**Background**

Car workshops and parts dealers need a sealed 12 V lead-acid starter battery for cars and light trucks with a Group 65 tray. It cranks the engine and feeds the car at rest. One person carries it to the car and fits it. We expect to sell 500,000 a year.

**Goals**

- Crank at 650 A for 30 s at −18 °C with at least 7.2 V left.
- Supply 25 A for at least 100 minutes.
- Need no topping up, and spill nothing when tipped.
- Release gas before 25 kPa and let no air back in. A spark outside must not light the gas inside.
- Carry by one gloved hand, with 70 mm free under the grip. The handle must take a 500 N pull and stow within the height limit.
- Arrive with both posts covered, the polarities plain to see.
- Factory cost of 70 dollars or less.

**Constraints**

- At most 306 long, 192 wide and 192 mm high, handle stowed and post covers off.
- At most 22 kg filled.
- Hold-down ledges along both long sides: 7.5 mm deep, 11 high at the edge, rising to 16.
- Standard tapered posts near one long side, one at each end: 19.5 mm (+) and 17.9 mm (−) at the foot, taper 1 in 9, 17 high. Each takes 8 N m of twist from its cable clamp.
- The car's 6 mm vent spigot fits at either end.
- The first set of pieces, for trying shapes and tools, must contain no lead.
- We are a battery works with plastics, rubber, foundry, press, machining and joining departments. Suppliers offer sheet metal, extrusions, forgings, wire goods, textiles, seals, porous parts, electronics and printing.

# The design

**What 650 A and 100 minutes ask of six cells**

I design for 750 A and 120 minutes, to leave room for scatter. Six cells of 2.1 V give 12.6 V. The reserve is 25 A × 2 h = 50 Ah from each cell.

Nothing may spill, so free acid is out. A gel would hold it, but with more resistance, which hurts cold cranking. I choose glass microfibre mats that soak up all the acid and leave some pores open, so that oxygen from the positives turns back to water at the negatives.

Wound round cells would squeeze their mats evenly. Between the hold-down ledges the battery can be 177 mm wide, so with 3 mm walls two rows of three can be 84 mm across and fill 33,300 mm² of plan. Six flat cells, 162.6 × 38.2 mm at the floor, fill 37,300 mm². Acid will limit the reserve, so I want that extra room: the plates are flat, in six cells at 42.3 mm pitch.

Each cell has seven positives and eight negatives, 155 × 116 mm. The positives face the negatives over 7 × 2 × 180 = 2,520 cm², or 0.30 A/cm² at 750 A. Five thicker positives would carry the same paste, but at 0.42 A/cm². A positive is 1.7 mm thick on a 1 mm grid and holds 25.3 cm³ of paste. Seven hold 177 cm³, about 726 g at 4.1 g/cm³. The acid is tighter: 2.8 litres in all, of which the 120 minutes would use about 76%.

The grids are punched from rolled lead with calcium and tin. We need 45 million a year, about two a second over 6,000 hours, which suits strip better than casting singly. The cost aim settles one pattern for both polarities: only the strip changes, 1 mm or 0.8. The paste is pressed in from both faces, meets in the windows and locks round the wires.

**Current through the walls**

I hold lugs, straps, joints and inner posts to 7 A/mm². At 750 A:

- negative lugs, 8 × 17 × 0.8 = 109 mm²: 6.9 A/mm²
- positive lugs, 7 × 17 × 1 = 119 mm²: 6.3
- cell strap, 22 × 6 = 132 mm²: 5.7
- joint through a partition, an oblong 12.6 long and 11 wide with round ends, 1.6 × 11 + π × 5.5² = 113 mm²: 6.7
- inner post, 12 mm across at its top: 6.6

A link over the partition would climb 20 mm from the strap, drop again, and break the lid's seam. I go through the wall instead. Tongs bend the two cast tabs flat against the partition and squeeze and weld the lead through the hole. At least 3.7 mm of tab seals round it. Alternate stacks are turned half round, so the joints zigzag and both posts land on one long side.

**A stack that pushes back**

The 1.5 mm mat is the spring. The cells need draft to leave the mould, so the stack fans out with them. The gap between plates grows from 1.05 mm at the bottom to 1.19 at the top, a squeeze of 30 to 20%. The negatives stand on the floor and the positives in the fold of their mat, which takes the weight off the lugs.

At perhaps 40 kPa of mat pressure, the stack pushes each end wall with 0.018 m² × 40 kPa = 720 N. A solid wall as stiff as a ribbed one would be about 13 mm thick and slow to cool. I use a 4.4 mm wall with 25 inner ribs about 11 deep, and eight 1.8 mm webs over each end cell in the lid.

Case and lid are injection moulded polypropylene. It resists the acid and welds to itself, so the seam needs no glue, gasket or screws; the cost aim decides that. At 500,000 a year a case is due every 43 s. Slides form its four sides, and the partition holes are drilled and broached afterwards. Case and lid each carry 1 mm of extra height, which a hot plate melts. The tabs end 3.5 mm below the finished seam, clear of the plate.

The lid is moulded round the terminals. Ring grooves keep acid from creeping up them, and a hexagon takes the clamp's twist. Spread over its six flats, 8 N m presses the plastic with about 11 MPa.

**Letting gas out and keeping sparks out**

Each cell has a screwed valve, whose M18 hole also serves for filling. A rubber cup stretched over a nozzle is spring and seal in one. With a modulus of 1.6 MPa, a stretch of 0.6 on 10.4 mm and a 0.8 wall, it opens at 1.6 × 0.058 × 0.8 / 5.5 = 0.013 MPa, or 13 kPa.

One channel runs through all six wells, so either end port vents every cell. A porous disc in each port stops flame. The port narrows from 6.4 to 5.9 mm and grips the car's spigot. The O-rings, in standard sizes, and the discs are bought in.

**A handle that must disappear**

A swinging bail pivoted on the case's end ledges, near 137 mm high, must reach about 111 mm to give the hand its room. Folded, it passes the 96 mm half-width. Pivoted on the lid, it hangs the battery on the weld. So I use a polypropylene strap that slides behind a bridge at each end of the case. Raised, it leaves at least 82 mm under the grip. Released, it sinks 78 mm into notches in the lid, with its grip at 190.1 mm.

I size it for 600 N, three times the weight. Each end has a 14.4 mm wide barb under a lip. With only 1.5 mm of bite it bears 300 / (14.4 × 1.5) = 14 MPa. The band is 1.5 mm thick over the top, about 28 mm² in section: 11 MPa in an upright leg, about 13 as the legs lean to the hand. A soft TPE grip is moulded over the crown. LDPE caps, black and red, spring over the posts.

**The lead-free first set**

For trying shapes and tools, the parts list calls for copper where lead is wrought, zinc where it is cast, pressed alumina for paste and felt for mat. That set stores no charge. Every rating here is for lead, its paste and glass mat.

**Order of assembly**

1. Paste the grids, fold mat round the positives, and stack them between negatives.
2. Cast on the straps, the end ones round their inner posts.
3. Press the six stacks into the case and weld the partition joints.
4. Hold the end ledges straight, since the stacks may bow the rims by up to 3 mm, and weld on the lid.
5. Melt posts and terminals together at the top, and test for leaks.
6. Fill with acid and give the first charge.
7. Screw in the valves to 2 N m and fit the porous discs.
8. Push on the caps and snap in the strap.

**Check against the brief**

- Cranking: to be tested. I expect about 8 V at 750 A and −18 °C.
- Reserve: to be tested. Acid is the limit, so first samples need a full discharge.
- No topping up, no spilling: to be tested. All acid is soaked up, with none free.
- Gas release: to be tested. 13 kPa nominal, an estimated 7 to 20 over tolerances, against 25. Whether the cups and plug seals keep air out needs a test under vacuum.
- Spark safety: missed until the lid's webs are settled, since a crack there would let gas out past the discs. The discs in both ports are also to be tested.
- Hand room: met, 82 mm against 70.
- Handle pull: to be tested. The knees bend by about 3%, the strap's weak spot.
- Handle stowed: to be tested. It is drawn at 190.1 mm against 192, but knees bent by carrying may keep some set and lift the grip, so it must be measured after the pull.
- Covered posts, plain polarity: met, with black and red caps and raised signs on the lid.
- Width: met, 184 mm against 192.
- Height: to be tested. On collars 1 mm high the posts would reach 192 mm, with nothing in hand, and any scatter upward would be a miss. So the collars are flush with the lid, and the posts end at 174 + 17 = 191 mm, which leaves 1 mm for scatter.
- Length: to be tested. The end walls may bulge about 0.7 mm each, and cells at 42.7 mm pitch would make 306 mm before that, a miss. So each cell is 0.4 mm narrower, for 306 − 6 × 0.4 + 2 × 0.7 = 305 mm, which leaves 1 mm for scatter. The low ribs beside each stack give up the width, 0.6 mm high instead of 0.8, so the mats keep their squeeze and their acid.
- Mass: met, about 20 kg against 22: grids 4.9, paste 8.1, straps and posts 1.2, acid 3.6, plastics and mats about 2.
- Ledges, posts and their places: met, at the given sizes. The ledges are 7.5 mm deep and 11 high, rising to 16. The posts are 19.5 and 17.9 mm at the foot, 1 in 9, 17 high, and both stand 47.5 mm off the middle towards the same long side.
- Post twist: to be tested. At 8 N m the plastic sees 11 MPa, and the lead at the foot of the thinner cone about 10 MPa of shear.
- Vent spigot: met, a port at each end, which takes the 6 mm spigot in at 6.4 mm and grips it from 5.9 mm inwards.
- First set without lead: met, with copper, zinc, alumina and felt in its place.
- Cost: not costed. The single grid pattern, welded polypropylene and standard seals serve it. Materials, bought parts and work must be priced against the 70 dollars before release.

One more trade-off remains. The valve threads engage only 8 mm, so the driver stops at 2 N m. At a friction of 0.3 that pulls with about 290 N, or 1.5 MPa over some 200 mm² of thread.

The corners of the lid's webs are its most stressed places. At 1.2 mm thick they would see an estimated 17 MPa. The webs are 1.8 mm, nearly all that the valve threads beside them leave room for, which brings it to about 17 × 1.2 / 1.8 = 11 MPa. The stacks never stop pushing, and in a hot engine bay polypropylene can creep and crack under that too, letting gas out past the discs. The corners must be rounder, but the seam's flash needs the 2 mm under the webs. So their shape has to be worked out together with the depth of the webs, and proven by a long hot test under load.

The webs' corners are still sharp in the model that follows, and hold up its release.

design.py (build123d, millimetres) builds the pieces and their assembly, and ends with product, the parts list, where each made piece names the folder of its shop programs. Its other words: bodies: what moves as one, the first standing still; joins: how the copies of a body hold; joints: a tree, each at 0 in the pose drawn; holds_by: the pair that keeps a setting, or hand, or load; loose: taken away before the rest moves; stops: copies that meet at the end of a range; order: each copy with the way it comes from, and how far; show: about six seconds of the product at work; yearly: how many are made in a year; spec: the ratings, loads, sizes and flows of such a product; tools: tool points with their payload; fills: oil, gas, sand, potting or vacuum in a vessel, not drawn. Part 1 of 2:

FILE: design.py
import math

from build123d import *


WROUGHT_LEAD = "copper"  # rolled lead with 0.08% calcium and 1.5% tin (grids), lead with 3% antimony (posts)
CAST_LEAD = "zinc"  # lead with 2% tin
LEAD_PASTE = "ceramic Al2O3"  # lead oxide paste, cured, then charged to lead dioxide (+) and sponge lead (-)
GLASS_MAT = "felt"  # glass microfibre mat

# Case; X, Y and Z are measured from the middle of its base
DRAFT = 0.5
SLOPE = math.tan(math.radians(DRAFT))
CASE_X, CASE_Z, CASE_R = 90, 152.5, 2.5
CASE_Y, LEDGE_Y = 140.8, 151.8  # Group 65 length, less room for the end walls to bulge
FOOT_X, FOOT_EDGE_Z, FOOT_ROOT_Z = 92, 11, 16  # Group 65 hold-down ledge
WAIST_X, WAIST_Z, BELLY_Z = 84.5, 24, 56
FOOT_POCKETS, FOOT_PITCH, FOOT_T = 7, 39.5, 2.3
BAND, BAND_Z, RIM_INSET = 0.3, 138.5, 1
LEDGE_Z0, LEDGE_Z1, LEDGE_X, LEDGE_END_X, SHELF_T = 130.5, 144.5, 55, 80, 2
SHELF_FALL = [(LEDGE_END_X, 140), (77, 140), (71, LEDGE_Z1 - SHELF_T)]
CHEEK_X, WEB_X, POCKET_R, COVE_R, GUSSET_T, GUSSET_H = 20.5, 51.5, 1.5, 2, 1.6, 11
MARKS, MARK_DEPTH = [(33, 1.4, 141), (26, 1, 136.8), (19, 0.8, 133.2)], 0.6  # grooves in the bridge: length, width, z
SLOT_X = 18.9
LIP_Z, LIP_Y, SLOT_Y, RAIL_X, RAIL_Y, RAIL_W = 141, 147.1, 149.2, 9.9, 143.8, 2.4  # inside the bridge
LEAD_IN_H, LEAD_IN, LIP_BEVEL = 5, 0.8, 1.5

# Hot-plate weld: case and lid are each moulded higher by MELT, which ends up as flash inside the cells
MELT, FLASH_W, CASE_FLASH_T, CASE_FLASH_H, LID_FLASH_H = 1, 1, 0.45, 2.4, 1.7

# Cells
CELLS, PITCH, PARTITION_T, FLOOR_T, CELL_R, INNER_R = 6, 42.3, 1.5, 3.5, 1.5, 0.8
CELL_YS = [(k - (CELLS - 1) / 2) * PITCH for k in range(CELLS)]
PARTITION_YS = [y + PITCH / 2 for y in CELL_YS[:-1]]
CELL_ROWS = [(FLOOR_T, 81.3), (WAIST_Z, 81.5), (BELLY_Z, 86.2), (CASE_Z + MELT, 87.1)]  # z, x
RIBS, RIB_PITCH, RIB_W, RIB_H, RIB_LEAD = 12, 12, 1.5, 0.6, 10
END_RIBS, END_RIB_PITCH, END_ROOM, END_RIB_LEAD = 25, 6, 10.3, 8  # the end walls take the thrust of the stacks on deeper ribs

# Plates and separators
POSITIVES, NEGATIVES = 7, 8
PLATE_W, PLATE_H = 155, 116
POS_T, NEG_T, POS_GRID_T, NEG_GRID_T = 1.7, 1.3, 1, 0.8
COLUMNS, ROWS, WIRE, FRAME, TOP_FRAME, WINDOW_R, GRID_R = 8, 10, 1.8, 2.5, 4.5, 0.6, 1
WINDOW_W = (PLATE_W - 2 * FRAME + WIRE) / COLUMNS - WIRE
WINDOW_H = (PLATE_H - FRAME - TOP_FRAME + WIRE) / ROWS - WIRE
WINDOWS = [((c - (COLUMNS - 1) / 2) * (WINDOW_W + WIRE), FRAME + WINDOW_H / 2 + r * (WINDOW_H + WIRE)) for c in range(COLUMNS) for r in range(ROWS)]
LUG_X, LUG_W, LUG_H = 47.5, 17, 9
MAT_T, MAT_W, MAT_H = 1.5, 162.6, PLATE_H + 3
NEG_Z, POS_Z = FLOOR_T, FLOOR_T + MAT_T  # the negatives stand on the floor, the positives in the fold of their mat
PLATE_PITCH = (PITCH - PARTITION_T - 2 * (CASE_Z - FLOOR_T) * SLOPE - 2 * RIB_H - NEG_T) / POSITIVES
POS_YS, NEG_YS = ([(k - (n - 1) / 2) * PLATE_PITCH for k in range(n)] for n in (POSITIVES, NEGATIVES))
MAT_GAP = (PLATE_PITCH - POS_T - NEG_T) / 2 + PLATE_H * SLOPE / (2 * POSITIVES)  # at half height: 1.5 squeezed to 1.12
FOLD_R = (POS_T + MAT_GAP - MAT_T) / 2

# Cell straps and inner posts; the tabs end well under the hot plate
BAR_W, BAR_L, BAR_T, BAR_Z, CAST_DRAFT = 22, 40, 6, POS_Z + PLATE_H + 5, 1.5
TAB_T, TAB_H, TAB_R, WELD_W, WELD_L, WELD_H, DIMPLE_D, DIMPLE_DEPTH = 6, 23, 9, 11, 12.6, 13, 9, 2.2
SIDES = [(-1) ** k for k in range(CELLS)]  # of each cell's positive lugs; they alternate, so that the joints zigzag
WELDS = [(side * LUG_X, y, BAR_Z + WELD_H) for side, y in zip(SIDES, PARTITION_YS)]
STEM_Z, STEM_D, STEM_TOP_D, STEM_FOOT_D, STEM_FOOT_T, SOCKET_D, SOCKET_H = BAR_Z + 5, 14, 12, 17, 2.5, 20, 11

# Lid
SKIRT_X, SKIRT_Y, SKIRT_Z, SKIRT_R, SKIRT_PLAY, STEP_Z = 91.3, CASE_Y + 1.5, 147, 4, 0.3, 155
DECK_X, DECK_Y, DECK_Z, DECK_R, EDGE_R, LID_T, LID_DRAFT = 86, CASE_Y - 1.7, 174, 3, 1.5, 2.5, 1
VENT_X, VENT_Z, PORT_D, BOSS_W, BOSS_L, BOSS_CHAMFER = 20, 164.5, 6.4, 20.6, 8, 3
PORT_LEAD, PORT_GRIP_D, PORT_DEPTH = 2, 5.9, 10  # grips the 6 mm spigot of a vent elbow or plug
ARRESTOR_D, ARRESTOR_T, CHANNEL_D, CHANNEL_DRAFT, DUCT_W, LID_PARTITION_T = 5.7, 3, 5, 0.25, 10, 2
VALVE_X, RECESS_W, RECESS_Z, WELL_D, WELL_T, WELL_LEAD = 26, 34, 171.5, 26, 2.2, 0.6
SEAT_Z, GLAND_D, GLAND_H, NECK_H, NECK_T = 158.5, 23.2, 1.5, 10, 3.2  # the gland's depth alone sets the squeeze of the plug seal
RECESS_L = 263.6
LID_WEB_XS, LID_WEB_T = (-48, -28, -17, -6, 6, 16, 36, 48), 1.8  # over the end cells, to hold the top of the end walls
PORT_POCKET_W, PORT_POCKET_L, PORT_POCKET_Z = 5.5, 13, 169.7  # cores out the lid over each port
NOTCH_X, NOTCH_Y = RAIL_X, SKIRT_Y - 1.4  # behind the strap
COLLAR_Z = DECK_Z  # the terminals' collars are flush with the deck
SIGN_X, SIGN_Y, SIGN_L, SIGN_W, SIGN_H = -75.5, 128, 10, 1.2, 1  # raised polarity signs
POSTS = [(-LUG_X, CELL_YS[0]), (-LUG_X, CELL_YS[-1])]  # negative, positive
WELLS = [(VALVE_X, y) for y in CELL_YS]

# Terminals and caps, from the top of the collar
POST_POS, POST_NEG, POST_H, POST_TAPER = 19.5, 17.9, 17, 1 / 9  # battery post + and -
STEM_H = COLLAR_Z + POST_H - STEM_Z
ROOT_D, ROOT_H, HEX_AF, HEX_T, ROOT_BOSS_D, HEX_BOSS_D = 21, 20.5, 23, 8, 26, 31.5
RINGS, RING_PITCH, RING_GAP, RING_CORE_D, MOUTH_D, MOUTH_H, STEM_PLAY = 3, 3.5, 1.8, 18, 16, 2, 0.3
RING_ZS = [-HEX_T - RING_PITCH * (k + 1) for k in range(RINGS)]
CAP_LIFT, CAP_H, CAP_D, CAP_DOME, CAP_T = 1.8, 21, 21.8, 0.3, 0.9
CAP_RIBS, CAP_RIB_W, CAP_RIB_LEAD, CAP_GRIP = 6, 0.8, 5, 0.4
CAP_FLANGE_D, CAP_FLANGE_T, CAP_TAB_L, CAP_TAB_W = 28, 1, 21.5, 10
CAP_FIN, CAP_FIN_H = 0.6, 14

# Relief valves, from their seat in the lid
THREAD_D, THREAD_PITCH, THREAD_H, SHANK_BORE = 18, 2.5, 9.5, 10.6
SEAL_D, SEAL_CORD, FLANGE_D, VALVE_T, CAGE_H = 17.5, 2, 25.4, 2, 10
SHEAR = 0.2  # the head's spigot is so much too wide for the cage: a shear joint, which melts until the head seats
NOZZLE_D, NOZZLE_BORE, NOZZLE_H, GAS_WINDOWS, GAS_WINDOW_W = 11, 7.4, 7.5, 6, 7
RUBBER_BORE, RUBBER_T, RUBBER_DEPTH = 10.4, 0.8, 4.5
HEAD_SEAL_D, HEAD_CORD, LAND_D, LAND_H = 23.5, 1.5, 23.9, 2
HEAD_D, HEAD_T, SPIGOT_H, SPIGOT_T, PIN_D, PIN_H, CROSS_L, CROSS_W, CROSS_DEPTH = 25.8, 4, 2, 1.2, 3, 1.2, 16, 2.4, 2

# Carry strap and grip
STRAP_W, STRAP_T, STRAP_DRAFT, TIP_Z, NECK_Z, KNEE_Z, KNEE_R = 19.2, 2.6, 5, 113, 178, 222, 25
STRAP_Y, SPINE, SPINE_TAPER, RISE, CROWN_R = 144.4, 0.8, 2, 10, 250  # the spine runs between the rails
THIN_Z, THIN_T = 196, 1.5  # from here up the band is thin enough to hang in plain tension
GROOVE_R, GROOVE_DEPTH, THIN_GROOVE_DEPTH, GROOVE_PITCH, GROOVE_ZS = 2, 0.7, 0.25, 4.8, (174.5, 170, 174.5)
END_X, END_BEVEL_W, TIP_BEVEL_L, BEVEL_DEPTH = 18.5, 2.8, 6.3, 1.2
END_CORNERS = [(8.7, TIP_Z, 6), (END_X, 123, 8), (END_X, 153.5, 25), (STRAP_W / 2, 169.5, 22)]  # x, z, radius
EYE_X, EYE_Z0, EYE_Z1, SLIT, PAD_SLIT = 9.2, 125.5, 147, 2, 1
BARB, BARB_L, STOW = 2.2, 9.5, 78  # the strap sinks by STOW into the lid's notches, which brings the grip below the posts
GRIP_ROWS = [(0, 29.5, 8), (5, 28.5, 8), (10, 26, 7.5)]  # degrees along the crown, width, thickness
KNEE_Y = STRAP_Y - (KNEE_Z - TIP_Z) * SLOPE - KNEE_R * math.cos(math.radians(DRAFT))
RAMP = (KNEE_Y - (CROWN_R - KNEE_R) * math.sin(math.radians(RISE))) / math.cos(math.radians(RISE))
CROWN_Z = KNEE_Z - KNEE_R * math.sin(math.radians(DRAFT)) + RAMP * math.sin(math.radians(RISE)) - (CROWN_R - KNEE_R) * math.cos(math.radians(RISE))
GRIP_R = CROWN_R + THIN_T / 2 - SPINE

BASE, FRONT, REAR = (Align.CENTER, Align.CENTER, Align.MIN), (Align.CENTER, Align.MIN), (Align.CENTER, Align.MAX)


def end_y(z):
    return CASE_Y - (LEDGE_Z1 - z) * SLOPE


def cell_y(z):
    return (PITCH - PARTITION_T) / 2 - (CASE_Z - z) * SLOPE


def lean(y, z):
    """The lower edge of the plate at y in its cell. The stack fans out with the cell's draft."""
    return Pos(0, y, z) * Rot(-DRAFT * y / NEG_YS[-1], 0, 0)


def upright(way=1):
    """Stands a grid or a paste on its lower edge, turned half round if way is -1."""
    return Rot(0, 0, 0 if way > 0 else 180) * Rot(90, 0, 0)


def turned(points):
    """A solid of revolution about z, from (r, z) points."""
    with BuildPart() as body:
        with BuildSketch(Plane.XZ):
            Polygon(*points, align=None)
        revolve(axis=Axis.Z)
    return body.part


def cell_plan(x, partition_t):
    """The six cells from above, x to each side."""
    with BuildSketch() as plan:
        for y, way in zip(CELL_YS, (-1, *[0] * (CELLS - 2), 1)):
            with Locations((0, y + way * END_ROOM / 2)):
                RectangleRounded(2 * x, PITCH - partition_t + abs(way) * END_ROOM, CELL_R)
    return plan.sketch


def weld_land(x, partition_t, z, height):
    """A layer on the rim and the partitions, with the cells left open."""
    cells = cell_plan(x, partition_t)
    with BuildPart() as land:
        with BuildSketch(Plane.XY.offset(z)):
            RectangleRounded(2 * (CASE_X - RIM_INSET - SKIRT_PLAY), 2 * (CASE_Y - RIM_INSET - SKIRT_PLAY), CASE_R)
            add(cells, mode=Mode.SUBTRACT)
        extrude(amount=height)
    return land.part


def cell_rib(*rows):
    """An upright rib that the stack bears on; rows: z, and how far its crest stands in from the place of a partition's face."""
    with BuildPart() as rib:
        for z, height in ((FLOOR_T, RIB_H), (BAR_Z - RIB_LEAD, RIB_H), *rows):
            with BuildSketch(Plane.XY.offset(z)), Locations((0, cell_y(z) - height)):
                Rectangle(RIB_W + 2.2 * (BAR_Z - z) * SLOPE, END_ROOM + 2 * RIB_H, align=FRONT)
        loft(ruled=True)
    return rib.part


def cell_room(end=False):
    """One cell, less its ribs; those on the two faces of a partition are staggered. The last cell has room for the end wall's."""
    more, rib, top = END_ROOM * end, cell_rib((BAR_Z, -0.1)), CASE_Z - CASE_FLASH_H
    end_rib = cell_rib((BAR_Z, 0), (top - END_RIB_LEAD, 0), (top, -END_ROOM - 0.1))
    with BuildPart() as room:
        for z, x in CELL_ROWS:
            with BuildSketch(Plane.XY.offset(z)), Locations((0, more / 2)):
                RectangleRounded(2 * x, 2 * cell_y(z) + more, CELL_R)
        loft(ruled=True)
        fillet(room.edges().group_by(Axis.Z)[0], RIB_H)
        with PolarLocations(0, 1 if end else 2, start_angle=180), Locations((RIB_PITCH / 4, 0)), GridLocations(RIB_PITCH, 0, RIBS, 1):
            add(rib, mode=Mode.SUBTRACT)
        if end:
            with GridLocations(END_RIB_PITCH, 0, END_RIBS, 1):
                add(end_rib, mode=Mode.SUBTRACT)
    return room.part


def foot_pocket():
    """Cores the right foot out from below, under its sloping top."""
    with BuildPart() as pocket:
        with BuildSketch(), Locations((FOOT_X - FOOT_T, 0)):
            RectangleRounded(FOOT_X - FOOT_T - WAIST_X + 0.5, FOOT_PITCH - FOOT_T, 1, align=(Align.MAX, Align.CENTER))
        extrude(amount=FOOT_ROOT_Z, taper=LID_DRAFT)
        split(bisect_by=Plane((WAIST_X, 0, FOOT_ROOT_Z - 1.2 * FOOT_T), z_dir=(FOOT_EDGE_Z - FOOT_ROOT_Z, 0, WAIST_X - FOOT_X)))
    return pocket.part


def end_ledge():
    """The ribbed ledge and bridge of the far end wall, with the band that runs on along the sides."""
    root, low, high, web = CASE_Y - 1, LEDGE_Z0 + SHELF_T, LEDGE_Z1 - SHELF_T, WEB_X + SHELF_T / 2
    with BuildPart() as gusset:
        with BuildSketch():
            Trapezoid(GUSSET_T, LEDGE_Y - root, 90 - 1.5 * DRAFT, align=FRONT)
        extrude(amount=-GUSSET_H, taper=1.5 * DRAFT)
        split(bisect_by=Plane((0, 0, -GUSSET_H), z_dir=(0, -GUSSET_H, LEDGE_Y - root - 1)))
    with BuildPart() as ledge:
        with BuildSketch(Plane.XY.offset(BAND_Z)) as plan:
            x, y = CASE_X + BAND, CASE_Y + BAND
            Polygon((-x, 0), (x, 0), (x, y), (LEDGE_X, LEDGE_Y), (-LEDGE_X, LEDGE_Y), (-x, y), align=None)
            fillet(plan.vertices().group_by(Axis.Y)[1], CASE_R)
        extrude(amount=LEDGE_Z1 - BAND_Z)
        with BuildSketch(Plane.XY.offset(LEDGE_Z0 - COVE_R)):
            Polygon((-LEDGE_END_X - 3, root), (LEDGE_END_X + 3, root), (LEDGE_X, LEDGE_Y), (-LEDGE_X, LEDGE_Y), align=None)
        extrude(amount=BAND_Z - LEDGE_Z0 + COVE_R)
        with BuildSketch(Plane.YZ), Locations((CASE_Y - BAND, LEDGE_Z0)):
            RectangleRounded(2 * GUSSET_H, GUSSET_H, COVE_R, align=(Align.MIN, Align.MAX))
        extrude(amount=CASE_X, both=True, mode=Mode.SUBTRACT)
        with BuildSketch(Plane.XZ.offset(-root)) as pockets:
            Polygon((web, low), (CASE_X, low), (CASE_X, BAND_Z), (LEDGE_END_X, BAND_Z), *SHELF_FALL, (web, high), align=None)
            fillet(pockets.vertices().group_by(Axis.X)[0], POCKET_R)
            with Locations((CHEEK_X, low)):
                RectangleRounded(web - SHELF_T - CHEEK_X, high - low, POCKET_R, align=Align.MIN)
            mirror(about=Plane.YZ)
        extrude(amount=root - LEDGE_Y - 1, taper=-DRAFT, mode=Mode.SUBTRACT)
        with Locations([(way * x, root, LEDGE_Z0) for x in (CHEEK_X - GUSSET_T / 2, WEB_X) for way in (1, -1)]):
            add(gusset.part)
        with BuildSketch(Plane.XZ.offset(-LEDGE_Y)):
            for length, width, z in MARKS:
                with Locations((0, z)):
                    SlotOverall(length, width)
        extrude(amount=MARK_DEPTH, taper=25, mode=Mode.SUBTRACT)
        # the strap's slot: two rails on the wall, and a lip at the top for the barb
        for z0, z1, front, taper in ((LEDGE_Z0 - COVE_R, LIP_Z, SLOT_Y, DRAFT), (LIP_Z, LEDGE_Z1, LIP_Y, -DRAFT)):
            with BuildSketch(Plane.XY.offset(z0)):
                with Locations((0, front)):
                    Rectangle(2 * SLOT_X, front - root + 1, align=REAR)
                with Locations((0, RAIL_Y)), GridLocations(2 * RAIL_X + RAIL_W, 0, 2, 1):
                    Rectangle(RAIL_W, RAIL_Y - root, align=REAR, mode=Mode.SUBTRACT)
            extrude(amount=z1 - z0, taper=taper, mode=Mode.SUBTRACT)
        # its flared mouth leads the barb and the shoulders back in when the strap is pulled up
        for z, back, front, width in ((LEDGE_Z0, CASE_Y + LEAD_IN, SLOT_Y + LEAD_IN, 2 * LEAD_IN), (LEDGE_Z0 + LEAD_IN_H, RAIL_Y + 0.2, SLOT_Y - 0.2, LEAD_IN)):
            with BuildSketch(Plane.XY.offset(z)), Locations((0, back)):
                Rectangle(2 * (RAIL_X + RAIL_W) + width, front - back, align=FRONT)
        loft(mode=Mode.SUBTRACT)
        # the lip's bevel leads the barb in, and lets a thumb at the tongue's pad
        for z, more in ((LEDGE_Z1 - LIP_BEVEL, -0.1), (LEDGE_Z1, LIP_BEVEL)):
            with BuildSketch(Plane.XY.offset(z)), Locations((0, RAIL_Y + 1)):
                Rectangle(2 * (EYE_X + more), LIP_Y - RAIL_Y - 1 + more, align=FRONT)
        loft(mode=Mode.SUBTRACT)
    return ledge.part


def make_case(welded=True, holes=True):
    ledge, room, end_room, pocket = end_ledge(), cell_room(), cell_room(end=True), foot_pocket()
    flash = weld_land(CELL_ROWS[-1][1] - FLASH_W, PARTITION_T + 2 * CASE_FLASH_T, CASE_Z - CASE_FLASH_H, CASE_FLASH_H)
    with BuildPart() as case:
        for z, x in ((0, FOOT_X), (FOOT_EDGE_Z, FOOT_X), (FOOT_ROOT_Z, WAIST_X), (WAIST_Z, WAIST_X), (BELLY_Z, CASE_X), (LEDGE_Z1, CASE_X)):
            with BuildSketch(Plane.XY.offset(z)):
                RectangleRounded(2 * x, 2 * end_y(z), CASE_R)
        loft(ruled=True)
        with PolarLocations(0, 2):
            add(ledge)
        with BuildSketch(Plane.XY.offset(LEDGE_Z1)):
            RectangleRounded(2 * (CASE_X - RIM_INSET), 2 * (CASE_Y - RIM_INSET), CASE_R)
        extrude(amount=CASE_Z - LEDGE_Z1 + (0 if welded else MELT), taper=DRAFT)
        with GridLocations(0, PITCH, 1, CELLS - 2):
            add(room, mode=Mode.SUBTRACT)
        with PolarLocations(0, 2), Locations((0, CELL_YS[-1])):
            add(end_room, mode=Mode.SUBTRACT)
        with GridLocations(0, FOOT_PITCH, 1, FOOT_POCKETS), PolarLocations(0, 2):
            add(pocket, mode=Mode.SUBTRACT)
        if holes:
            with BuildSketch(*[Plane(at, x_dir=(0, 0, 1), z_dir=(0, 1, 0)) for at in WELDS]):
                SlotOverall(WELD_L, WELD_W)
            extrude(amount=PARTITION_T, both=True, mode=Mode.SUBTRACT)
        if welded:
            add(flash)
    return case.part


def grid_outline():
    x, left, right, top = PLATE_W / 2, LUG_X - LUG_W / 2, LUG_X + LUG_W / 2, PLATE_H + LUG_H
    return [(-x, 0), (x, 0), (x, PLATE_H), (right, PLATE_H), (right, top), (left, top), (left, PLATE_H), (-x, PLATE_H)]


def make_grid(thickness):
    with BuildPart() as grid:
        with BuildSketch() as blank:
            Polygon(*grid_outline(), align=None)
            fillet(blank.vertices(), GRID_R)
            with Locations(WINDOWS):
                RectangleRounded(WINDOW_W, WINDOW_H, WINDOW_R, mode=Mode.SUBTRACT)
        extrude(amount=thickness / 2, both=True)
    return grid.part


def make_paste(thickness, grid_t):
    """The half that is pressed in from one side."""
    with BuildPart() as paste:
        with BuildSketch(Plane.XY.offset(grid_t / 2)):
            RectangleRounded(PLATE_W, PLATE_H, GRID_R, align=FRONT)
        extrude(amount=(thickness - grid_t) / 2)
        with BuildSketch(), Locations(WINDOWS):
            RectangleRounded(WINDOW_W, WINDOW_H, WINDOW_R)
        extrude(amount=grid_t / 2)
    return paste.part


def make_separator():
    """Folded tight under a positive plate. Drawn at its free thickness, into the plates that squeeze it."""
    with BuildPart() as mat:
        with BuildSketch(Plane.YZ):
            for wall, mode in ((MAT_T, Mode.ADD), (0, Mode.SUBTRACT)):
                with Locations((0, MAT_H)):
                    SlotOverall(2 * (MAT_H + wall), 2 * (FOLD_R + wall), rotation=90, mode=mode)
        extrude(amount=MAT_W / 2, both=True)
        split(bisect_by=Plane.XY.offset(MAT_H), keep=Keep.BOTTOM)
    return mat.part


STEM_PROFILE = [(0, 0), (STEM_FOOT_D / 2, 0), (STEM_FOOT_D / 2, STEM_FOOT_T), (STEM_D / 2, STEM_FOOT_T), (STEM_TOP_D / 2, STEM_H), (0, STEM_H)]


def make_inner_post():
    return turned(STEM_PROFILE)


def strap_inserts(positive, post):
    """What a strap is cast round: the lugs of one polarity and, in an end cell, the foot of the post."""
    ys, z, grid_t = (POS_YS, POS_Z, POS_GRID_T) if positive else (NEG_YS, NEG_Z, NEG_GRID_T)
    with BuildPart() as lug:
        with BuildSketch() as outline, Locations((0, PLATE_H)):
            Rectangle(LUG_W, LUG_H, align=FRONT)
            fillet(outline.vertices().group_by(Axis.Y)[-1], GRID_R)
        extrude(amount=grid_t / 2, both=True)
    row = [lean(y, z) * upright() * lug.part for y in ys] + [Pos(Z=STEM_Z) * make_inner_post()] * post
    return [Pos(Z=-BAR_Z) * insert for insert in row]


def make_post_strap(positive):
    inserts = strap_inserts(positive, post=True)
    with BuildPart() as strap:
        with BuildSketch():
            Rectangle(BAR_W, BAR_L)
        extrude(amount=BAR_T, taper=CAST_DRAFT)
        with BuildSketch(Plane.XY.offset(BAR_T)):
            Circle(SOCKET_D / 2)
        extrude(amount=SOCKET_H - BAR_T, taper=CAST_DRAFT)
        fillet(strap.edges().filter_by(GeomType.CIRCLE), 0.5)
        add(inserts, mode=Mode.SUBTRACT)
    return strap.part


def make_strap(positive, welded=True):
    """The welding tongs bend its tab flat onto the partition, where the whole face seals, and squeeze it into the hole."""
    inserts, slope = strap_inserts(positive, post=False), math.tan(math.radians(CAST_DRAFT))
    face = {z: cell_y(BAR_Z + z) if welded else BAR_L / 2 - z * slope for z in (0, BAR_T, WELD_H, TAB_H)}
    back = {z: y - TAB_T + 2 * z * slope for z, y in face.items()}
    corners = [(-BAR_L / 2, 0), (face[0], 0), (face[TAB_H], TAB_H), (back[TAB_H], TAB_H), (back[BAR_T], BAR_T), (BAR_T * slope - BAR_L / 2, BAR_T)]
    with BuildPart() as strap:
        with BuildSketch(Plane.YZ) as profile:
            Polygon(*corners, align=None)
            fillet(profile.vertices().sort_by_distance((back[BAR_T], BAR_T))[0], 1)
        extrude(amount=BAR_W, both=True)
        with BuildSketch(Plane.XZ) as outline:
            Trapezoid(BAR_W, TAB_H, 90 - CAST_DRAFT, align=FRONT)
            fillet(outline.vertices().group_by(Axis.Y)[-1], TAB_R)
        extrude(amount=BAR_L, both=True, mode=Mode.INTERSECT)
        if welded:
            with BuildSketch(Plane.XZ.offset(-PITCH / 2)), Locations((0, WELD_H)):
                SlotOverall(WELD_L, WELD_W, rotation=90)
            extrude(amount=PARTITION_T)
            with BuildSketch(Plane.XZ.offset(-back[WELD_H] - DIMPLE_DEPTH)), Locations((0, WELD_H)):
                Circle(DIMPLE_D / 2)
            extrude(amount=1.5 * DIMPLE_DEPTH, mode=Mode.SUBTRACT)
        add(inserts, mode=Mode.SUBTRACT)
    return strap.part


def terminal_root():
    """What the lid is moulded round: ring ribs against acid creep, a hexagon against twist."""
    with BuildPart() as root:
        with BuildSketch():
            Circle(ROOT_D / 2)
        extrude(amount=-ROOT_H)
        with BuildSketch():
            RegularPolygon(HEX_AF / 2, 6, major_radius=False)
        extrude(amount=-HEX_T)
        with BuildSketch(Plane.XZ), Locations([(RING_CORE_D / 2, z) for z in RING_ZS]):
            Rectangle(ROOT_D / 2, RING_GAP, align=Align.MIN)
        revolve(axis=Axis.Z, mode=Mode.SUBTRACT)
    return root.part


BORE_PROFILE = [(MOUTH_D / 2, -ROOT_H), *[((STEM_TOP_D + STEM_PLAY + (STEM_D - STEM_TOP_D) * (POST_H - z) / (STEM_H - STEM_FOOT_T)) / 2, z) for z in (MOUTH_H - ROOT_H, POST_H)]]


def terminal_bore():
    return turned([(0, -ROOT_H), *BORE_PROFILE, (0, POST_H)])


def make_terminal(post_d):
    root, bore = terminal_root(), terminal_bore()
    with BuildPart() as terminal:
        add(root)
        Cone(post_d / 2, (post_d - POST_H * POST_TAPER) / 2, POST_H, align=BASE)
        add(bore, mode=Mode.SUBTRACT)
    return terminal.part


def well_room():
    """A valve's bore with its lead-in, its seat, and the gland for the plug seal."""
    top = WELL_D / 2 + (RECESS_Z - SEAT_Z) * SLOPE
    return turned([(0, SEAT_Z - GLAND_H), (GLAND_D / 2, SEAT_Z - GLAND_H), (GLAND_D / 2, SEAT_Z), (WELL_D / 2, SEAT_Z),
                   (top, RECESS_Z - WELL_LEAD), (top + WELL_LEAD / 2, RECESS_Z), (0, RECESS_Z)])


def gas_channel(way, outside=1):
    """From the port at that end, past a step for the flame arrestor, into the third well. There the two meet, so either port vents all six cells."""
    length, step = SKIRT_Y - way * CELL_YS[2] - WELL_D / 4, PORT_DEPTH + ARRESTOR_T
    tip = CHANNEL_D / 2 - (length - step) * math.tan(math.radians(CHANNEL_DRAFT))
    pin = turned([(0, -outside), (PORT_D / 2, -outside), (PORT_D / 2, 0), (PORT_GRIP_D / 2, PORT_LEAD), (ARRESTOR_D / 2, step), (CHANNEL_D / 2, step), (tip, length), (0, length)])
    return Pos(VENT_X, way * SKIRT_Y, VENT_Z) * Rot(90 * way, 0, 0) * pin


def strap_notches(wall=0):
    """The band lies in them when the strap is down; at the skirt they make way for the tongue as it snaps in."""
    arch = under_strap(SPINE + wall)
    with BuildPart() as deck:
        with BuildSketch(Plane.XY.offset(SKIRT_Z - 1)):
            Rectangle(2 * STRAP_W, 2 * (NOTCH_Y - wall))
        extrude(amount=DECK_Z - SKIRT_Z + 2, taper=DRAFT)
        add(Pos(Z=-STOW) * arch, mode=Mode.INTERSECT)
    with BuildPart() as notches:
        with BuildSketch(Plane.XY.offset(SKIRT_Z - 1)):
            Rectangle(2 * (NOTCH_X + wall), 2 * LEDGE_Y)
        extrude(amount=DECK_Z - SKIRT_Z + 2, taper=-LID_DRAFT)
        add(deck.part, mode=Mode.SUBTRACT)
    return notches.part


def make_lid(welded=True):
    under, low, floor, outer, neck = DECK_Z - LID_T, SEAT_Z - NECK_H, SEAT_Z - GLAND_H - WELL_T, WELL_D / 2 + WELL_T, THREAD_D / 2 + NECK_T
    well = turned([(THREAD_D / 2, low), (neck, low), (neck + 0.2, floor), (outer, floor), (outer + 0.3, RECESS_Z), (THREAD_D / 2, RECESS_Z)])
    chamber, channels, root = well_room(), [gas_channel(way) for way in (-1, 1)], terminal_root()
    cells, notches, notch_walls = cell_plan(DECK_X - LID_T, LID_PARTITION_T), strap_notches(), strap_notches(LID_T)
    flash = weld_land(DECK_X - LID_T - FLASH_W, LID_PARTITION_T + 2 * FLASH_W, CASE_Z, LID_FLASH_H)
    melt_ribs = weld_land(CELL_ROWS[-1][1], LID_PARTITION_T, CASE_Z - MELT, MELT)
    with BuildPart() as boss:
        with BuildSketch(Plane.XY.offset(SKIRT_Z)), Locations((VENT_X, SKIRT_Y)):
            Rectangle(BOSS_W, BOSS_L, align=REAR)
        extrude(amount=DECK_Z - SKIRT_Z, taper=LID_DRAFT)
        chamfer(boss.edges().group_by(Axis.Z)[-1].filter_by(Axis.Y), BOSS_CHAMFER)
        fillet(boss.faces().sort_by(Axis.Y)[-1].edges().sort_by(Axis.Z)[1:], INNER_R)
    with BuildPart() as rooms:
        with BuildSketch(Plane.XY.offset(CASE_Z)):
            add(cells)
        extrude(amount=under - CASE_Z, taper=LID_DRAFT)
        fillet(rooms.edges().group_by(Axis.Z)[-1], INNER_R)
        add(notch_walls, mode=Mode.SUBTRACT)
    with BuildPart() as duct:
        with BuildSketch(Plane.XZ) as section, Locations((VENT_X, VENT_Z - DUCT_W / 2)):
            Trapezoid(DUCT_W + 0.5, under + 1 - VENT_Z + DUCT_W / 2, 90 - LID_DRAFT, rotation=180, align=REAR)
            fillet(section.vertices().group_by(Axis.Y)[0], DUCT_W / 2 - 0.5)
        extrude(amount=DECK_Y - 1, both=True)
    with BuildPart() as lid:
        # skirt, deck and port bosses
        for x, y, radius, z0, z1 in ((SKIRT_X, SKIRT_Y, SKIRT_R, SKIRT_Z, STEP_Z), (DECK_X, DECK_Y, DECK_R, STEP_Z, DECK_Z)):
            with BuildSketch(Plane.XY.offset(z0)):
                RectangleRounded(2 * x, 2 * y, radius)
            extrude(amount=z1 - z0, taper=LID_DRAFT)
            fillet(lid.edges().group_by(Axis.Z)[-1], EDGE_R)
        fillet(lid.faces().filter_by(Plane.XY).sort_by(Axis.Z)[1].inner_wires()[0].edges(), INNER_R)
        add([boss.part, boss.part.mirror(Plane.XZ)])
        # the seat for the case's rim, and a room over each cell
        with BuildSketch(Plane.XY.offset(SKIRT_Z)):
            RectangleRounded(2 * (CASE_X - RIM_INSET + SKIRT_PLAY), 2 * (CASE_Y - RIM_INSET + SKIRT_PLAY), CASE_R)
        extrude(amount=CASE_Z - SKIRT_Z, taper=LID_DRAFT, mode=Mode.SUBTRACT)
        add(rooms.part, mode=Mode.SUBTRACT)
        add(flash if welded else melt_ribs)
        with BuildSketch(Plane.XY.offset(CASE_Z + 2)):
            with Locations([(x, PARTITION_YS[-1]) for x in LID_WEB_XS]):
                Rectangle(LID_WEB_T, PITCH + END_ROOM, align=FRONT)
            mirror(about=Plane.XZ)
        extrude(amount=under - CASE_Z - 1, taper=-DRAFT)
        # the sunken row of valve wells, the gas channel and the strap's notches
        with BuildSketch(Plane.XY.offset(under)), Locations((VALVE_X, 0)):
            SlotOverall(RECESS_L + 2 * LID_T, RECESS_W + 2 * LID_T, rotation=90)
        extrude(amount=RECESS_Z - DECK_Z, taper=2 * LID_DRAFT)
        with Locations(WELLS):
            add(well)
        add(duct.part)
        with BuildSketch(Plane.XY.offset(RECESS_Z)), Locations((VALVE_X, 0)):
            SlotOverall(RECESS_L, RECESS_W, rotation=90)
        extrude(amount=DECK_Z - RECESS_Z, taper=-2 * LID_DRAFT, mode=Mode.SUBTRACT)
        with BuildSketch(Plane.XY.offset(PORT_POCKET_Z)), Locations((VENT_X, 0)), GridLocations(0, 2 * (SKIRT_Y - LID_T) - PORT_POCKET_L, 1, 2):
            RectangleRounded(PORT_POCKET_W, PORT_POCKET_L, INNER_R)
        extrude(amount=DECK_Z - PORT_POCKET_Z, taper=-2 * LID_DRAFT, mode=Mode.SUBTRACT)
        with Locations(WELLS):
            add(chamber, mode=Mode.SUBTRACT)
        add([*channels, notches], mode=Mode.SUBTRACT)
        # terminal bosses and polarity signs
        for across, depth in ((ROOT_BOSS_D, ROOT_H), (HEX_BOSS_D, HEX_T + LID_T)):
            with BuildSketch(Plane.XY.offset(COLLAR_Z - depth)), Locations(POSTS):
                Circle(across / 2)
            extrude(amount=depth - LID_T + 1, taper=-LID_DRAFT)
        with Locations([(*at, COLLAR_Z) for at in POSTS]):
            add(root, mode=Mode.SUBTRACT)
        with BuildSketch(Plane.XY.offset(DECK_Z)):
            with Locations((SIGN_X, -SIGN_Y), (SIGN_X, SIGN_Y)):
                Rectangle(SIGN_W, SIGN_L)
            with Locations((SIGN_X, SIGN_Y)):
                Rectangle(SIGN_L, SIGN_W)
        extrude(amount=SIGN_H)
    return lid.part


def make_valve_body():
    """M18 shank, a flange that seats in the well, nozzle, and a cage whose windows let the gas into the lid's channel."""
    r, shank, outer, inner, nozzle, bore = THREAD_D / 2, SHANK_BORE / 2, FLANGE_D / 2, FLANGE_D / 2 - VALVE_T, NOZZLE_D / 2, NOZZLE_BORE / 2
    with BuildPart() as body:
        with BuildSketch(Plane.XZ) as section:
            Polygon((shank + 0.1, -THREAD_H), (r, -THREAD_H), (r, 0), (outer, 0), (outer - 0.15, CAGE_H), (inner, CAGE_H), (inner - 0.2, VALVE_T),
                    (nozzle + 0.05, VALVE_T), (nozzle, NOZZLE_H), (bore, NOZZLE_H), (bore + 0.15, VALVE_T), (shank - 0.1, -GLAND_H), align=None)
            chamfer([section.vertices().sort_by_distance(at)[0] for at in ((r, -THREAD_H), (nozzle, NOZZLE_H))], 0.4)
        revolve(axis=Axis.Z)
        with BuildSketch(Plane.XY.offset(VALVE_T)), PolarLocations(inner, GAS_WINDOWS):
            Rectangle(2.5 * VALVE_T, GAS_WINDOW_W)
        extrude(amount=CAGE_H, taper=-LID_DRAFT, mode=Mode.SUBTRACT)
    return body.part


def make_valve_head():
    """Welded onto the cage. Its pin keeps the rubber on the nozzle. The seal on its land bears sideways on the well, so that no gas passes the arrestor by."""
    r = FLANGE_D / 2 - VALVE_T
    with BuildPart() as head:
        with BuildSketch(Plane.XZ) as section:
            Polygon((0, -PIN_H), (PIN_D / 2, -PIN_H), (PIN_D / 2, 0), (r - SPIGOT_T, 0), (r - SPIGOT_T, -SPIGOT_H), (r - 0.1, -SPIGOT_H), (r + SHEAR, 0), (LAND_D / 2, 0),
                    (LAND_D / 2, LAND_H), (HEAD_D / 2, LAND_H), (HEAD_D / 2, HEAD_T), (0, HEAD_T), align=None)
            fillet(section.vertices().sort_by_distance((HEAD_D / 2, HEAD_T))[0], 0.5)
        revolve(axis=Axis.Z)
        with BuildSketch(Plane.XY.offset(HEAD_T)), PolarLocations(0, 2, angular_range=180):
            Rectangle(CROSS_L, CROSS_W)
        extrude(amount=-CROSS_DEPTH, taper=2 * LID_DRAFT, mode=Mode.SUBTRACT)
    return head.part


def make_valve_rubber():
    """40 Shore A, drawn as moulded, 0.6 under the nozzle: its own stretch shuts the valve up to about 13 kPa."""
    with BuildPart() as cup:
        Cylinder(RUBBER_BORE / 2 + RUBBER_T, RUBBER_DEPTH + RUBBER_T, align=BASE)
        fillet(cup.edges().group_by(Axis.Z)[-1], 0.5)
        Cylinder(RUBBER_BORE / 2, RUBBER_DEPTH, align=BASE, mode=Mode.SUBTRACT)
    return cup.part


def make_o_ring(bore, cord):
    with BuildPart() as ring:
        Torus((bore + cord) / 2, cord / 2)
    return ring.part


def make_flame_arrestor():
    with BuildPart() as disc:
        Cylinder(ARRESTOR_D / 2, ARRESTOR_T, align=BASE)
    return disc.part


def make_cap(post_d):
    """A thin shell that springs out over six ribs, drawn into the post that they grip; the tab pulls it off."""
    bore, top, depth = CAP_D / 2 - CAP_T, (CAP_D - CAP_H * POST_TAPER) / 2, CAP_H - CAP_T
    crest = [((post_d - CAP_GRIP - (CAP_LIFT + z) * POST_TAPER) / 2, z) for z in (CAP_RIB_LEAD, depth)]
    between = turned([(0, 0), (bore + 0.1, 0), *crest, (0, depth)])
    with BuildPart() as ribs:
        with BuildSketch(), PolarLocations(bore - 1, CAP_RIBS):
            Rectangle(CAP_T + 2, CAP_RIB_W)
        extrude(amount=depth, taper=-DRAFT)
        add(between, mode=Mode.SUBTRACT)
    with BuildPart() as hollow:
        Cone(bore, bore - depth * POST_TAPER / 2, depth, align=BASE)
        add(ribs.part, mode=Mode.SUBTRACT)
    with BuildPart() as cap:
        with BuildSketch(Plane.XZ):
            with BuildLine():
                Polyline((0, CAP_H + CAP_DOME), (0, 0), (CAP_D / 2, 0), (top, CAP_H))
                TangentArc((0, CAP_H + CAP_DOME), (top, CAP_H), tangent=(1, 0))
            make_face()
        revolve(axis=Axis.Z)
        with BuildSketch():
            Circle(CAP_FLANGE_D / 2)
            RectangleRounded(CAP_TAB_L, CAP_TAB_W, 3, align=(Align.MAX, Align.CENTER))
        extrude(amount=CAP_FLANGE_T)
        with BuildSketch(Plane.XZ):
            Polygon((-bore, 0), (CAP_FIN_H * POST_TAPER / 2 - CAP_D / 2, CAP_FIN_H), (-CAP_D / 2 - CAP_FIN, 0), align=None)
        extrude(amount=CAP_T / 2, both=True)
        add(hollow.part, mode=Mode.SUBTRACT)
    return cap.part


def strap_line(start):
    """The strap's run, from the height start on the near leg over the crown to the far leg."""
    with BuildLine() as line:
        run = leg = Line(*[(-STRAP_Y + (z - TIP_Z) * SLOPE, z) for z in (start, KNEE_Z)])
        for radius, angle, length in ((KNEE_R, 90 - DRAFT - RISE, RAMP), (CROWN_R, 2 * RISE, RAMP), (KNEE_R, 90 - DRAFT - RISE, leg.length)):
            bend = JernArc(run @ 1, run % 1, radius, -angle)
            run = Line(bend @ 1, bend @ 1 + (bend % 1) * length)
    return Plane.YZ * line.wire()


def under_strap(inset):
    """The room under the raised strap, inset from the plane of its ends' backs."""
    line = strap_line(TIP_Z - 2 * STRAP_W)
    arch = Face(Wire([*line.edges(), Edge.make_line(line @ 1, line @ 0)]))
    return extrude(offset(arch, -inset) if inset else arch, 2 * STRAP_W, both=True)


def up_leg(z):
    return (z - TIP_Z) / math.cos(math.radians(DRAFT))


def strap_end():
    """The widened end, lying flat: y runs up the leg from the tip. Its snap tongue ends in a pad above the bridge, which is pressed to free it."""
    neck, lip, eye = up_leg(NECK_Z), up_leg(LIP_Z), up_leg(EYE_Z1)
    with BuildPart() as end:
        with BuildSketch() as outline:
            half = [(x, up_leg(z)) for x, z, _ in END_CORNERS] + [(STRAP_W / 2, neck + 1)]
            Polygon(*half, *[(-x, y) for x, y in half[::-1]], align=None)
            for _, z, radius in END_CORNERS:
                fillet(outline.vertices().filter_by_position(Axis.Y, up_leg(z) - 0.1, up_leg(z) + 0.1), radius)
        extrude(amount=STRAP_T, taper=STRAP_DRAFT)
        split(bisect_by=Plane.XZ.offset(-neck))
        with BuildSketch(), Locations((0, neck)):
            Trapezoid(STRAP_W, neck - eye - SLIT, 90 - SPINE_TAPER, rotation=180, align=FRONT)
        extrude(amount=-SPINE)
        with BuildSketch(Plane.XY.offset(STRAP_T)) as window:
            with Locations((0, up_leg(EYE_Z0))):
                Rectangle(2 * EYE_X, eye - up_leg(EYE_Z0), align=FRONT)
                Rectangle(2 * (EYE_X - SLIT), eye - up_leg(EYE_Z0) - PAD_SLIT, align=FRONT, mode=Mode.SUBTRACT)
            fillet(window.vertices().group_by(Axis.Y)[0], 0.6)
            fillet(window.vertices().group_by(Axis.Y)[-1], POCKET_R)
        extrude(amount=-STRAP_T - SPINE, taper=LID_DRAFT, mode=Mode.SUBTRACT)
        # bevels at the edges and the tip
        with BuildSketch(Plane.XZ):
            Polygon((END_X - END_BEVEL_W, STRAP_T), (END_X, STRAP_T - BEVEL_DEPTH), (END_X, STRAP_T), align=None)
            mirror(about=Plane.YZ)
        extrude(amount=neck, dir=(0, 1, 0), mode=Mode.SUBTRACT)
        with BuildSketch(Plane.YZ):
            Polygon((0, STRAP_T - BEVEL_DEPTH), (TIP_BEVEL_L, STRAP_T), (0, STRAP_T), align=None)
        extrude(amount=END_X, both=True, mode=Mode.SUBTRACT)
        # barb and the ends of the grooves
        with BuildSketch(Plane.YZ):
            Polygon((lip - BARB_L, STRAP_T), (lip, STRAP_T), (lip, STRAP_T + BARB), (lip - 1, STRAP_T + BARB), align=None)
        extrude(amount=EYE_X - SLIT, both=True)
        with Locations([Pos((k - 1) * GROOVE_PITCH, up_leg(z), STRAP_T + GROOVE_R - GROOVE_DEPTH) * Rot(-90, 0, -90) for k, z in enumerate(GROOVE_ZS)]):
            Sphere(GROOVE_R, mode=Mode.SUBTRACT)
            Cylinder(GROOVE_R, neck, align=BASE, mode=Mode.SUBTRACT)
    return end.part


def band_section(front, groove_depth):
    x, face = STRAP_W / 2, STRAP_W / 2 - front * math.tan(math.radians(STRAP_DRAFT))
    with BuildSketch() as section:
        Polygon((-x, -SPINE), (x, -SPINE), (x, 0), (face, front), (-face, front), (-x, 0), align=None)
        with Locations((0, front + GROOVE_R - groove_depth)), GridLocations(GROOVE_PITCH, 0, len(GROOVE_ZS), 1):
            Circle(GROOVE_R, mode=Mode.SUBTRACT)
    return section.sketch


def make_carry_strap():
    leg = Plane((0, -STRAP_Y, TIP_Z), x_dir=(1, 0, 0), z_dir=(0, -1, SLOPE))
    path, end, across = strap_line(THIN_Z), leg * strap_end(), Plane(leg.origin, x_dir=(-1, 0, 0), z_dir=leg.y_dir)
    thick, thin = across.offset(up_leg(NECK_Z)) * band_section(STRAP_T, GROOVE_DEPTH), across.offset(up_leg(THIN_Z)) * band_section(THIN_T - SPINE, THIN_GROOVE_DEPTH)
    with BuildPart() as neck:
        loft([thick, thin], ruled=True)
    with BuildPart() as strap:
        sweep(thin, path=path)
        with PolarLocations(0, 2):
            add([neck.part, end])
    return strap.part


def make_grip():
    strap = make_carry_strap()
    with BuildPart() as grip:
        for angle, width, thickness in [(-a, w, t) for a, w, t in GRIP_ROWS[:0:-1]] + GRIP_ROWS:
            with BuildSketch(Plane(Pos(Z=CROWN_Z) * Rot(angle, 0, 0) * Pos(Z=GRIP_R) * Rot(90, 0, 0))):
                SlotOverall(width, thickness)
        loft()
        add(strap, mode=Mode.SUBTRACT)
    return grip.part

if __name__ == "__main__":
    cells = [(Pos(Y=y), side) for y, side in zip(CELL_YS, SIDES)]
    pos_grid, neg_grid, pos_paste, neg_paste = make_grid(POS_GRID_T), make_grid(NEG_GRID_T), make_paste(POS_T, POS_GRID_T), make_paste(NEG_T, NEG_GRID_T)
    separator, pos_strap, neg_strap, inner_post = make_separator(), make_strap(True), make_strap(False), make_inner_post()
    body, head, rubber, arrestor = make_valve_body(), make_valve_head(), make_valve_rubber(), make_flame_arrestor()
    plug_seal, head_seal = make_o_ring(SEAL_D, SEAL_CORD), make_o_ring(HEAD_SEAL_D, HEAD_CORD)
    assembly = Compound(children=[
        Pos() * make_case(),  # Case-1
        Pos() * make_lid(),  # Lid-1
        *[cell * lean(y, POS_Z) * upright(lug) * pos_grid for cell, lug in cells for y in POS_YS],  # Positive grid
        *[cell * lean(y, NEG_Z) * upright(-lug) * neg_grid for cell, lug in cells for y in NEG_YS],  # Negative grid
        *[cell * lean(y, POS_Z) * upright(face) * pos_paste for cell, _ in cells for y in POS_YS for face in (1, -1)],  # Positive paste
        *[cell * lean(y, NEG_Z) * upright(face) * neg_paste for cell, _ in cells for y in NEG_YS for face in (1, -1)],  # Negative paste
        *[cell * lean(y, POS_Z) * separator for cell, _ in cells for y in POS_YS],  # Separator
        *[cell * Pos(lug * LUG_X, 0, BAR_Z) * pos_strap for cell, lug in cells[:-1]],  # Positive strap
        *[cell * Pos(-lug * LUG_X, 0, BAR_Z) * Rot(0, 0, 180) * neg_strap for cell, lug in cells[1:]],  # Negative strap
        Pos(*POSTS[0], BAR_Z) * make_post_strap(False),  # Negative post strap-1
        Pos(*POSTS[1], BAR_Z) * make_post_strap(True),  # Positive post strap-1
        *[Pos(*at, STEM_Z) * inner_post for at in POSTS],  # Inner post
        Pos(*POSTS[0], COLLAR_Z) * make_terminal(POST_NEG),  # Negative terminal-1
        Pos(*POSTS[1], COLLAR_Z) * make_terminal(POST_POS),  # Positive terminal-1
        *[Pos(*at, SEAT_Z) * body for at in WELLS],  # Valve body
        *[Pos(*at, SEAT_Z + CAGE_H) * head for at in WELLS],  # Valve head
        *[Pos(*at, SEAT_Z + NOZZLE_H - RUBBER_DEPTH) * rubber for at in WELLS],  # Valve rubber
        *[Pos(*at, SEAT_Z - GLAND_H / 2) * plug_seal for at in WELLS],  # Plug seal
        *[Pos(*at, SEAT_Z + CAGE_H + LAND_H / 2) * head_seal for at in WELLS],  # Head seal
        *[Pos(VENT_X, way * (SKIRT_Y - PORT_DEPTH), VENT_Z) * Rot(90 * way, 0, 0) * arrestor for way in (-1, 1)],  # Flame arrestor
        Pos(*POSTS[0], COLLAR_Z + CAP_LIFT) * make_cap(POST_NEG),  # Negative cap-1
        Pos(*POSTS[1], COLLAR_Z + CAP_LIFT) * make_cap(POST_POS),  # Positive cap-1
        Pos() * make_carry_strap(),  # Carry strap-1
        Pos() * make_grip(),  # Grip-1
    ])

UP, DOWN, BACK = [0, 0, 1], [0, 0, -1], [0, 1, 0]
BLACK, NUMBERS, SIGNS = "#2c2c2c plastic", range(1, CELLS + 1), ("Negative", "Positive")
LEAD_GREY = "zinc"
BODY_THREAD = {"male": True, "d": THREAD_D, "pitch": THREAD_PITCH, "from": [0, 0, -THREAD_H], "to": [0, 0, 0]}
LID_THREADS = [{**BODY_THREAD, "male": False, "from": [*at, SEAT_Z - NECK_H], "to": [*at, SEAT_Z - GLAND_H]} for at in WELLS]


def made(name, material, finish, **more):
    return {name: {"folder": name.lower().replace(" ", "_"), "material": material, "finish": finish, **more}}


def cell_straps(cell):
    return ["Positive post strap-1" if cell == CELLS - 1 else f"Positive strap-{cell + 1}", f"Negative strap-{cell}" if cell else "Negative post strap-1"]


def plate_steps(sign, n):
    steps = [{"put": [f"{sign} grid-{n}"]}, {"put": [f"{sign} paste-{2 * n - 1}"], "from": [0, -1, 0], "travel": 2}, {"put": [f"{sign} paste-{2 * n}"], "from": BACK, "travel": 2}]
    if sign == "Positive":
        steps.append({"put": [f"Separator-{n}"], "from": DOWN, "travel": MAT_H + 5})
    return [{"group": f"{sign} plate {n}", "steps": steps}, {"put": [f"@{sign} plate {n}"], "from": BACK, "travel": 5}]


def stack_steps(cell):
    """Negatives and wrapped positives in turn; then the straps are cast on, and the stack is squeezed and pushed through a funnel down to its cell's floor."""
    steps = plate_steps("Negative", cell * NEGATIVES + 1)
    for k in range(1, POSITIVES + 1):
        steps += plate_steps("Positive", cell * POSITIVES + k) + plate_steps("Negative", cell * NEGATIVES + k + 1)
    if cell in (0, CELLS - 1):
        steps.append({"put": [f"Inner post-{2 if cell else 1}"], "from": UP, "travel": 10})
    steps.append({"put": cell_straps(cell), "from": UP, "travel": 10})
    return [{"group": f"stack {cell + 1}", "steps": steps}, {"put": [f"@stack {cell + 1}"], "from": UP, "travel": CASE_Z}]


def valve_steps(n):
    steps = [{"put": [f"Valve body-{n}"]}, {"put": [f"Valve rubber-{n}"], "from": UP, "travel": 12},
             {"put": [f"Valve head-{n}"], "from": UP, "travel": 6}, {"put": [f"Head seal-{n}"], "from": UP, "travel": 6}, {"put": [f"Plug seal-{n}"], "from": DOWN, "travel": 12}]
    return [{"group": f"valve {n}", "steps": steps}, {"put": [f"@valve {n}"], "from": UP, "travel": 30}]


product = {
    "name": "12 V AGM car battery, Group 65",
    "yearly": 500000,
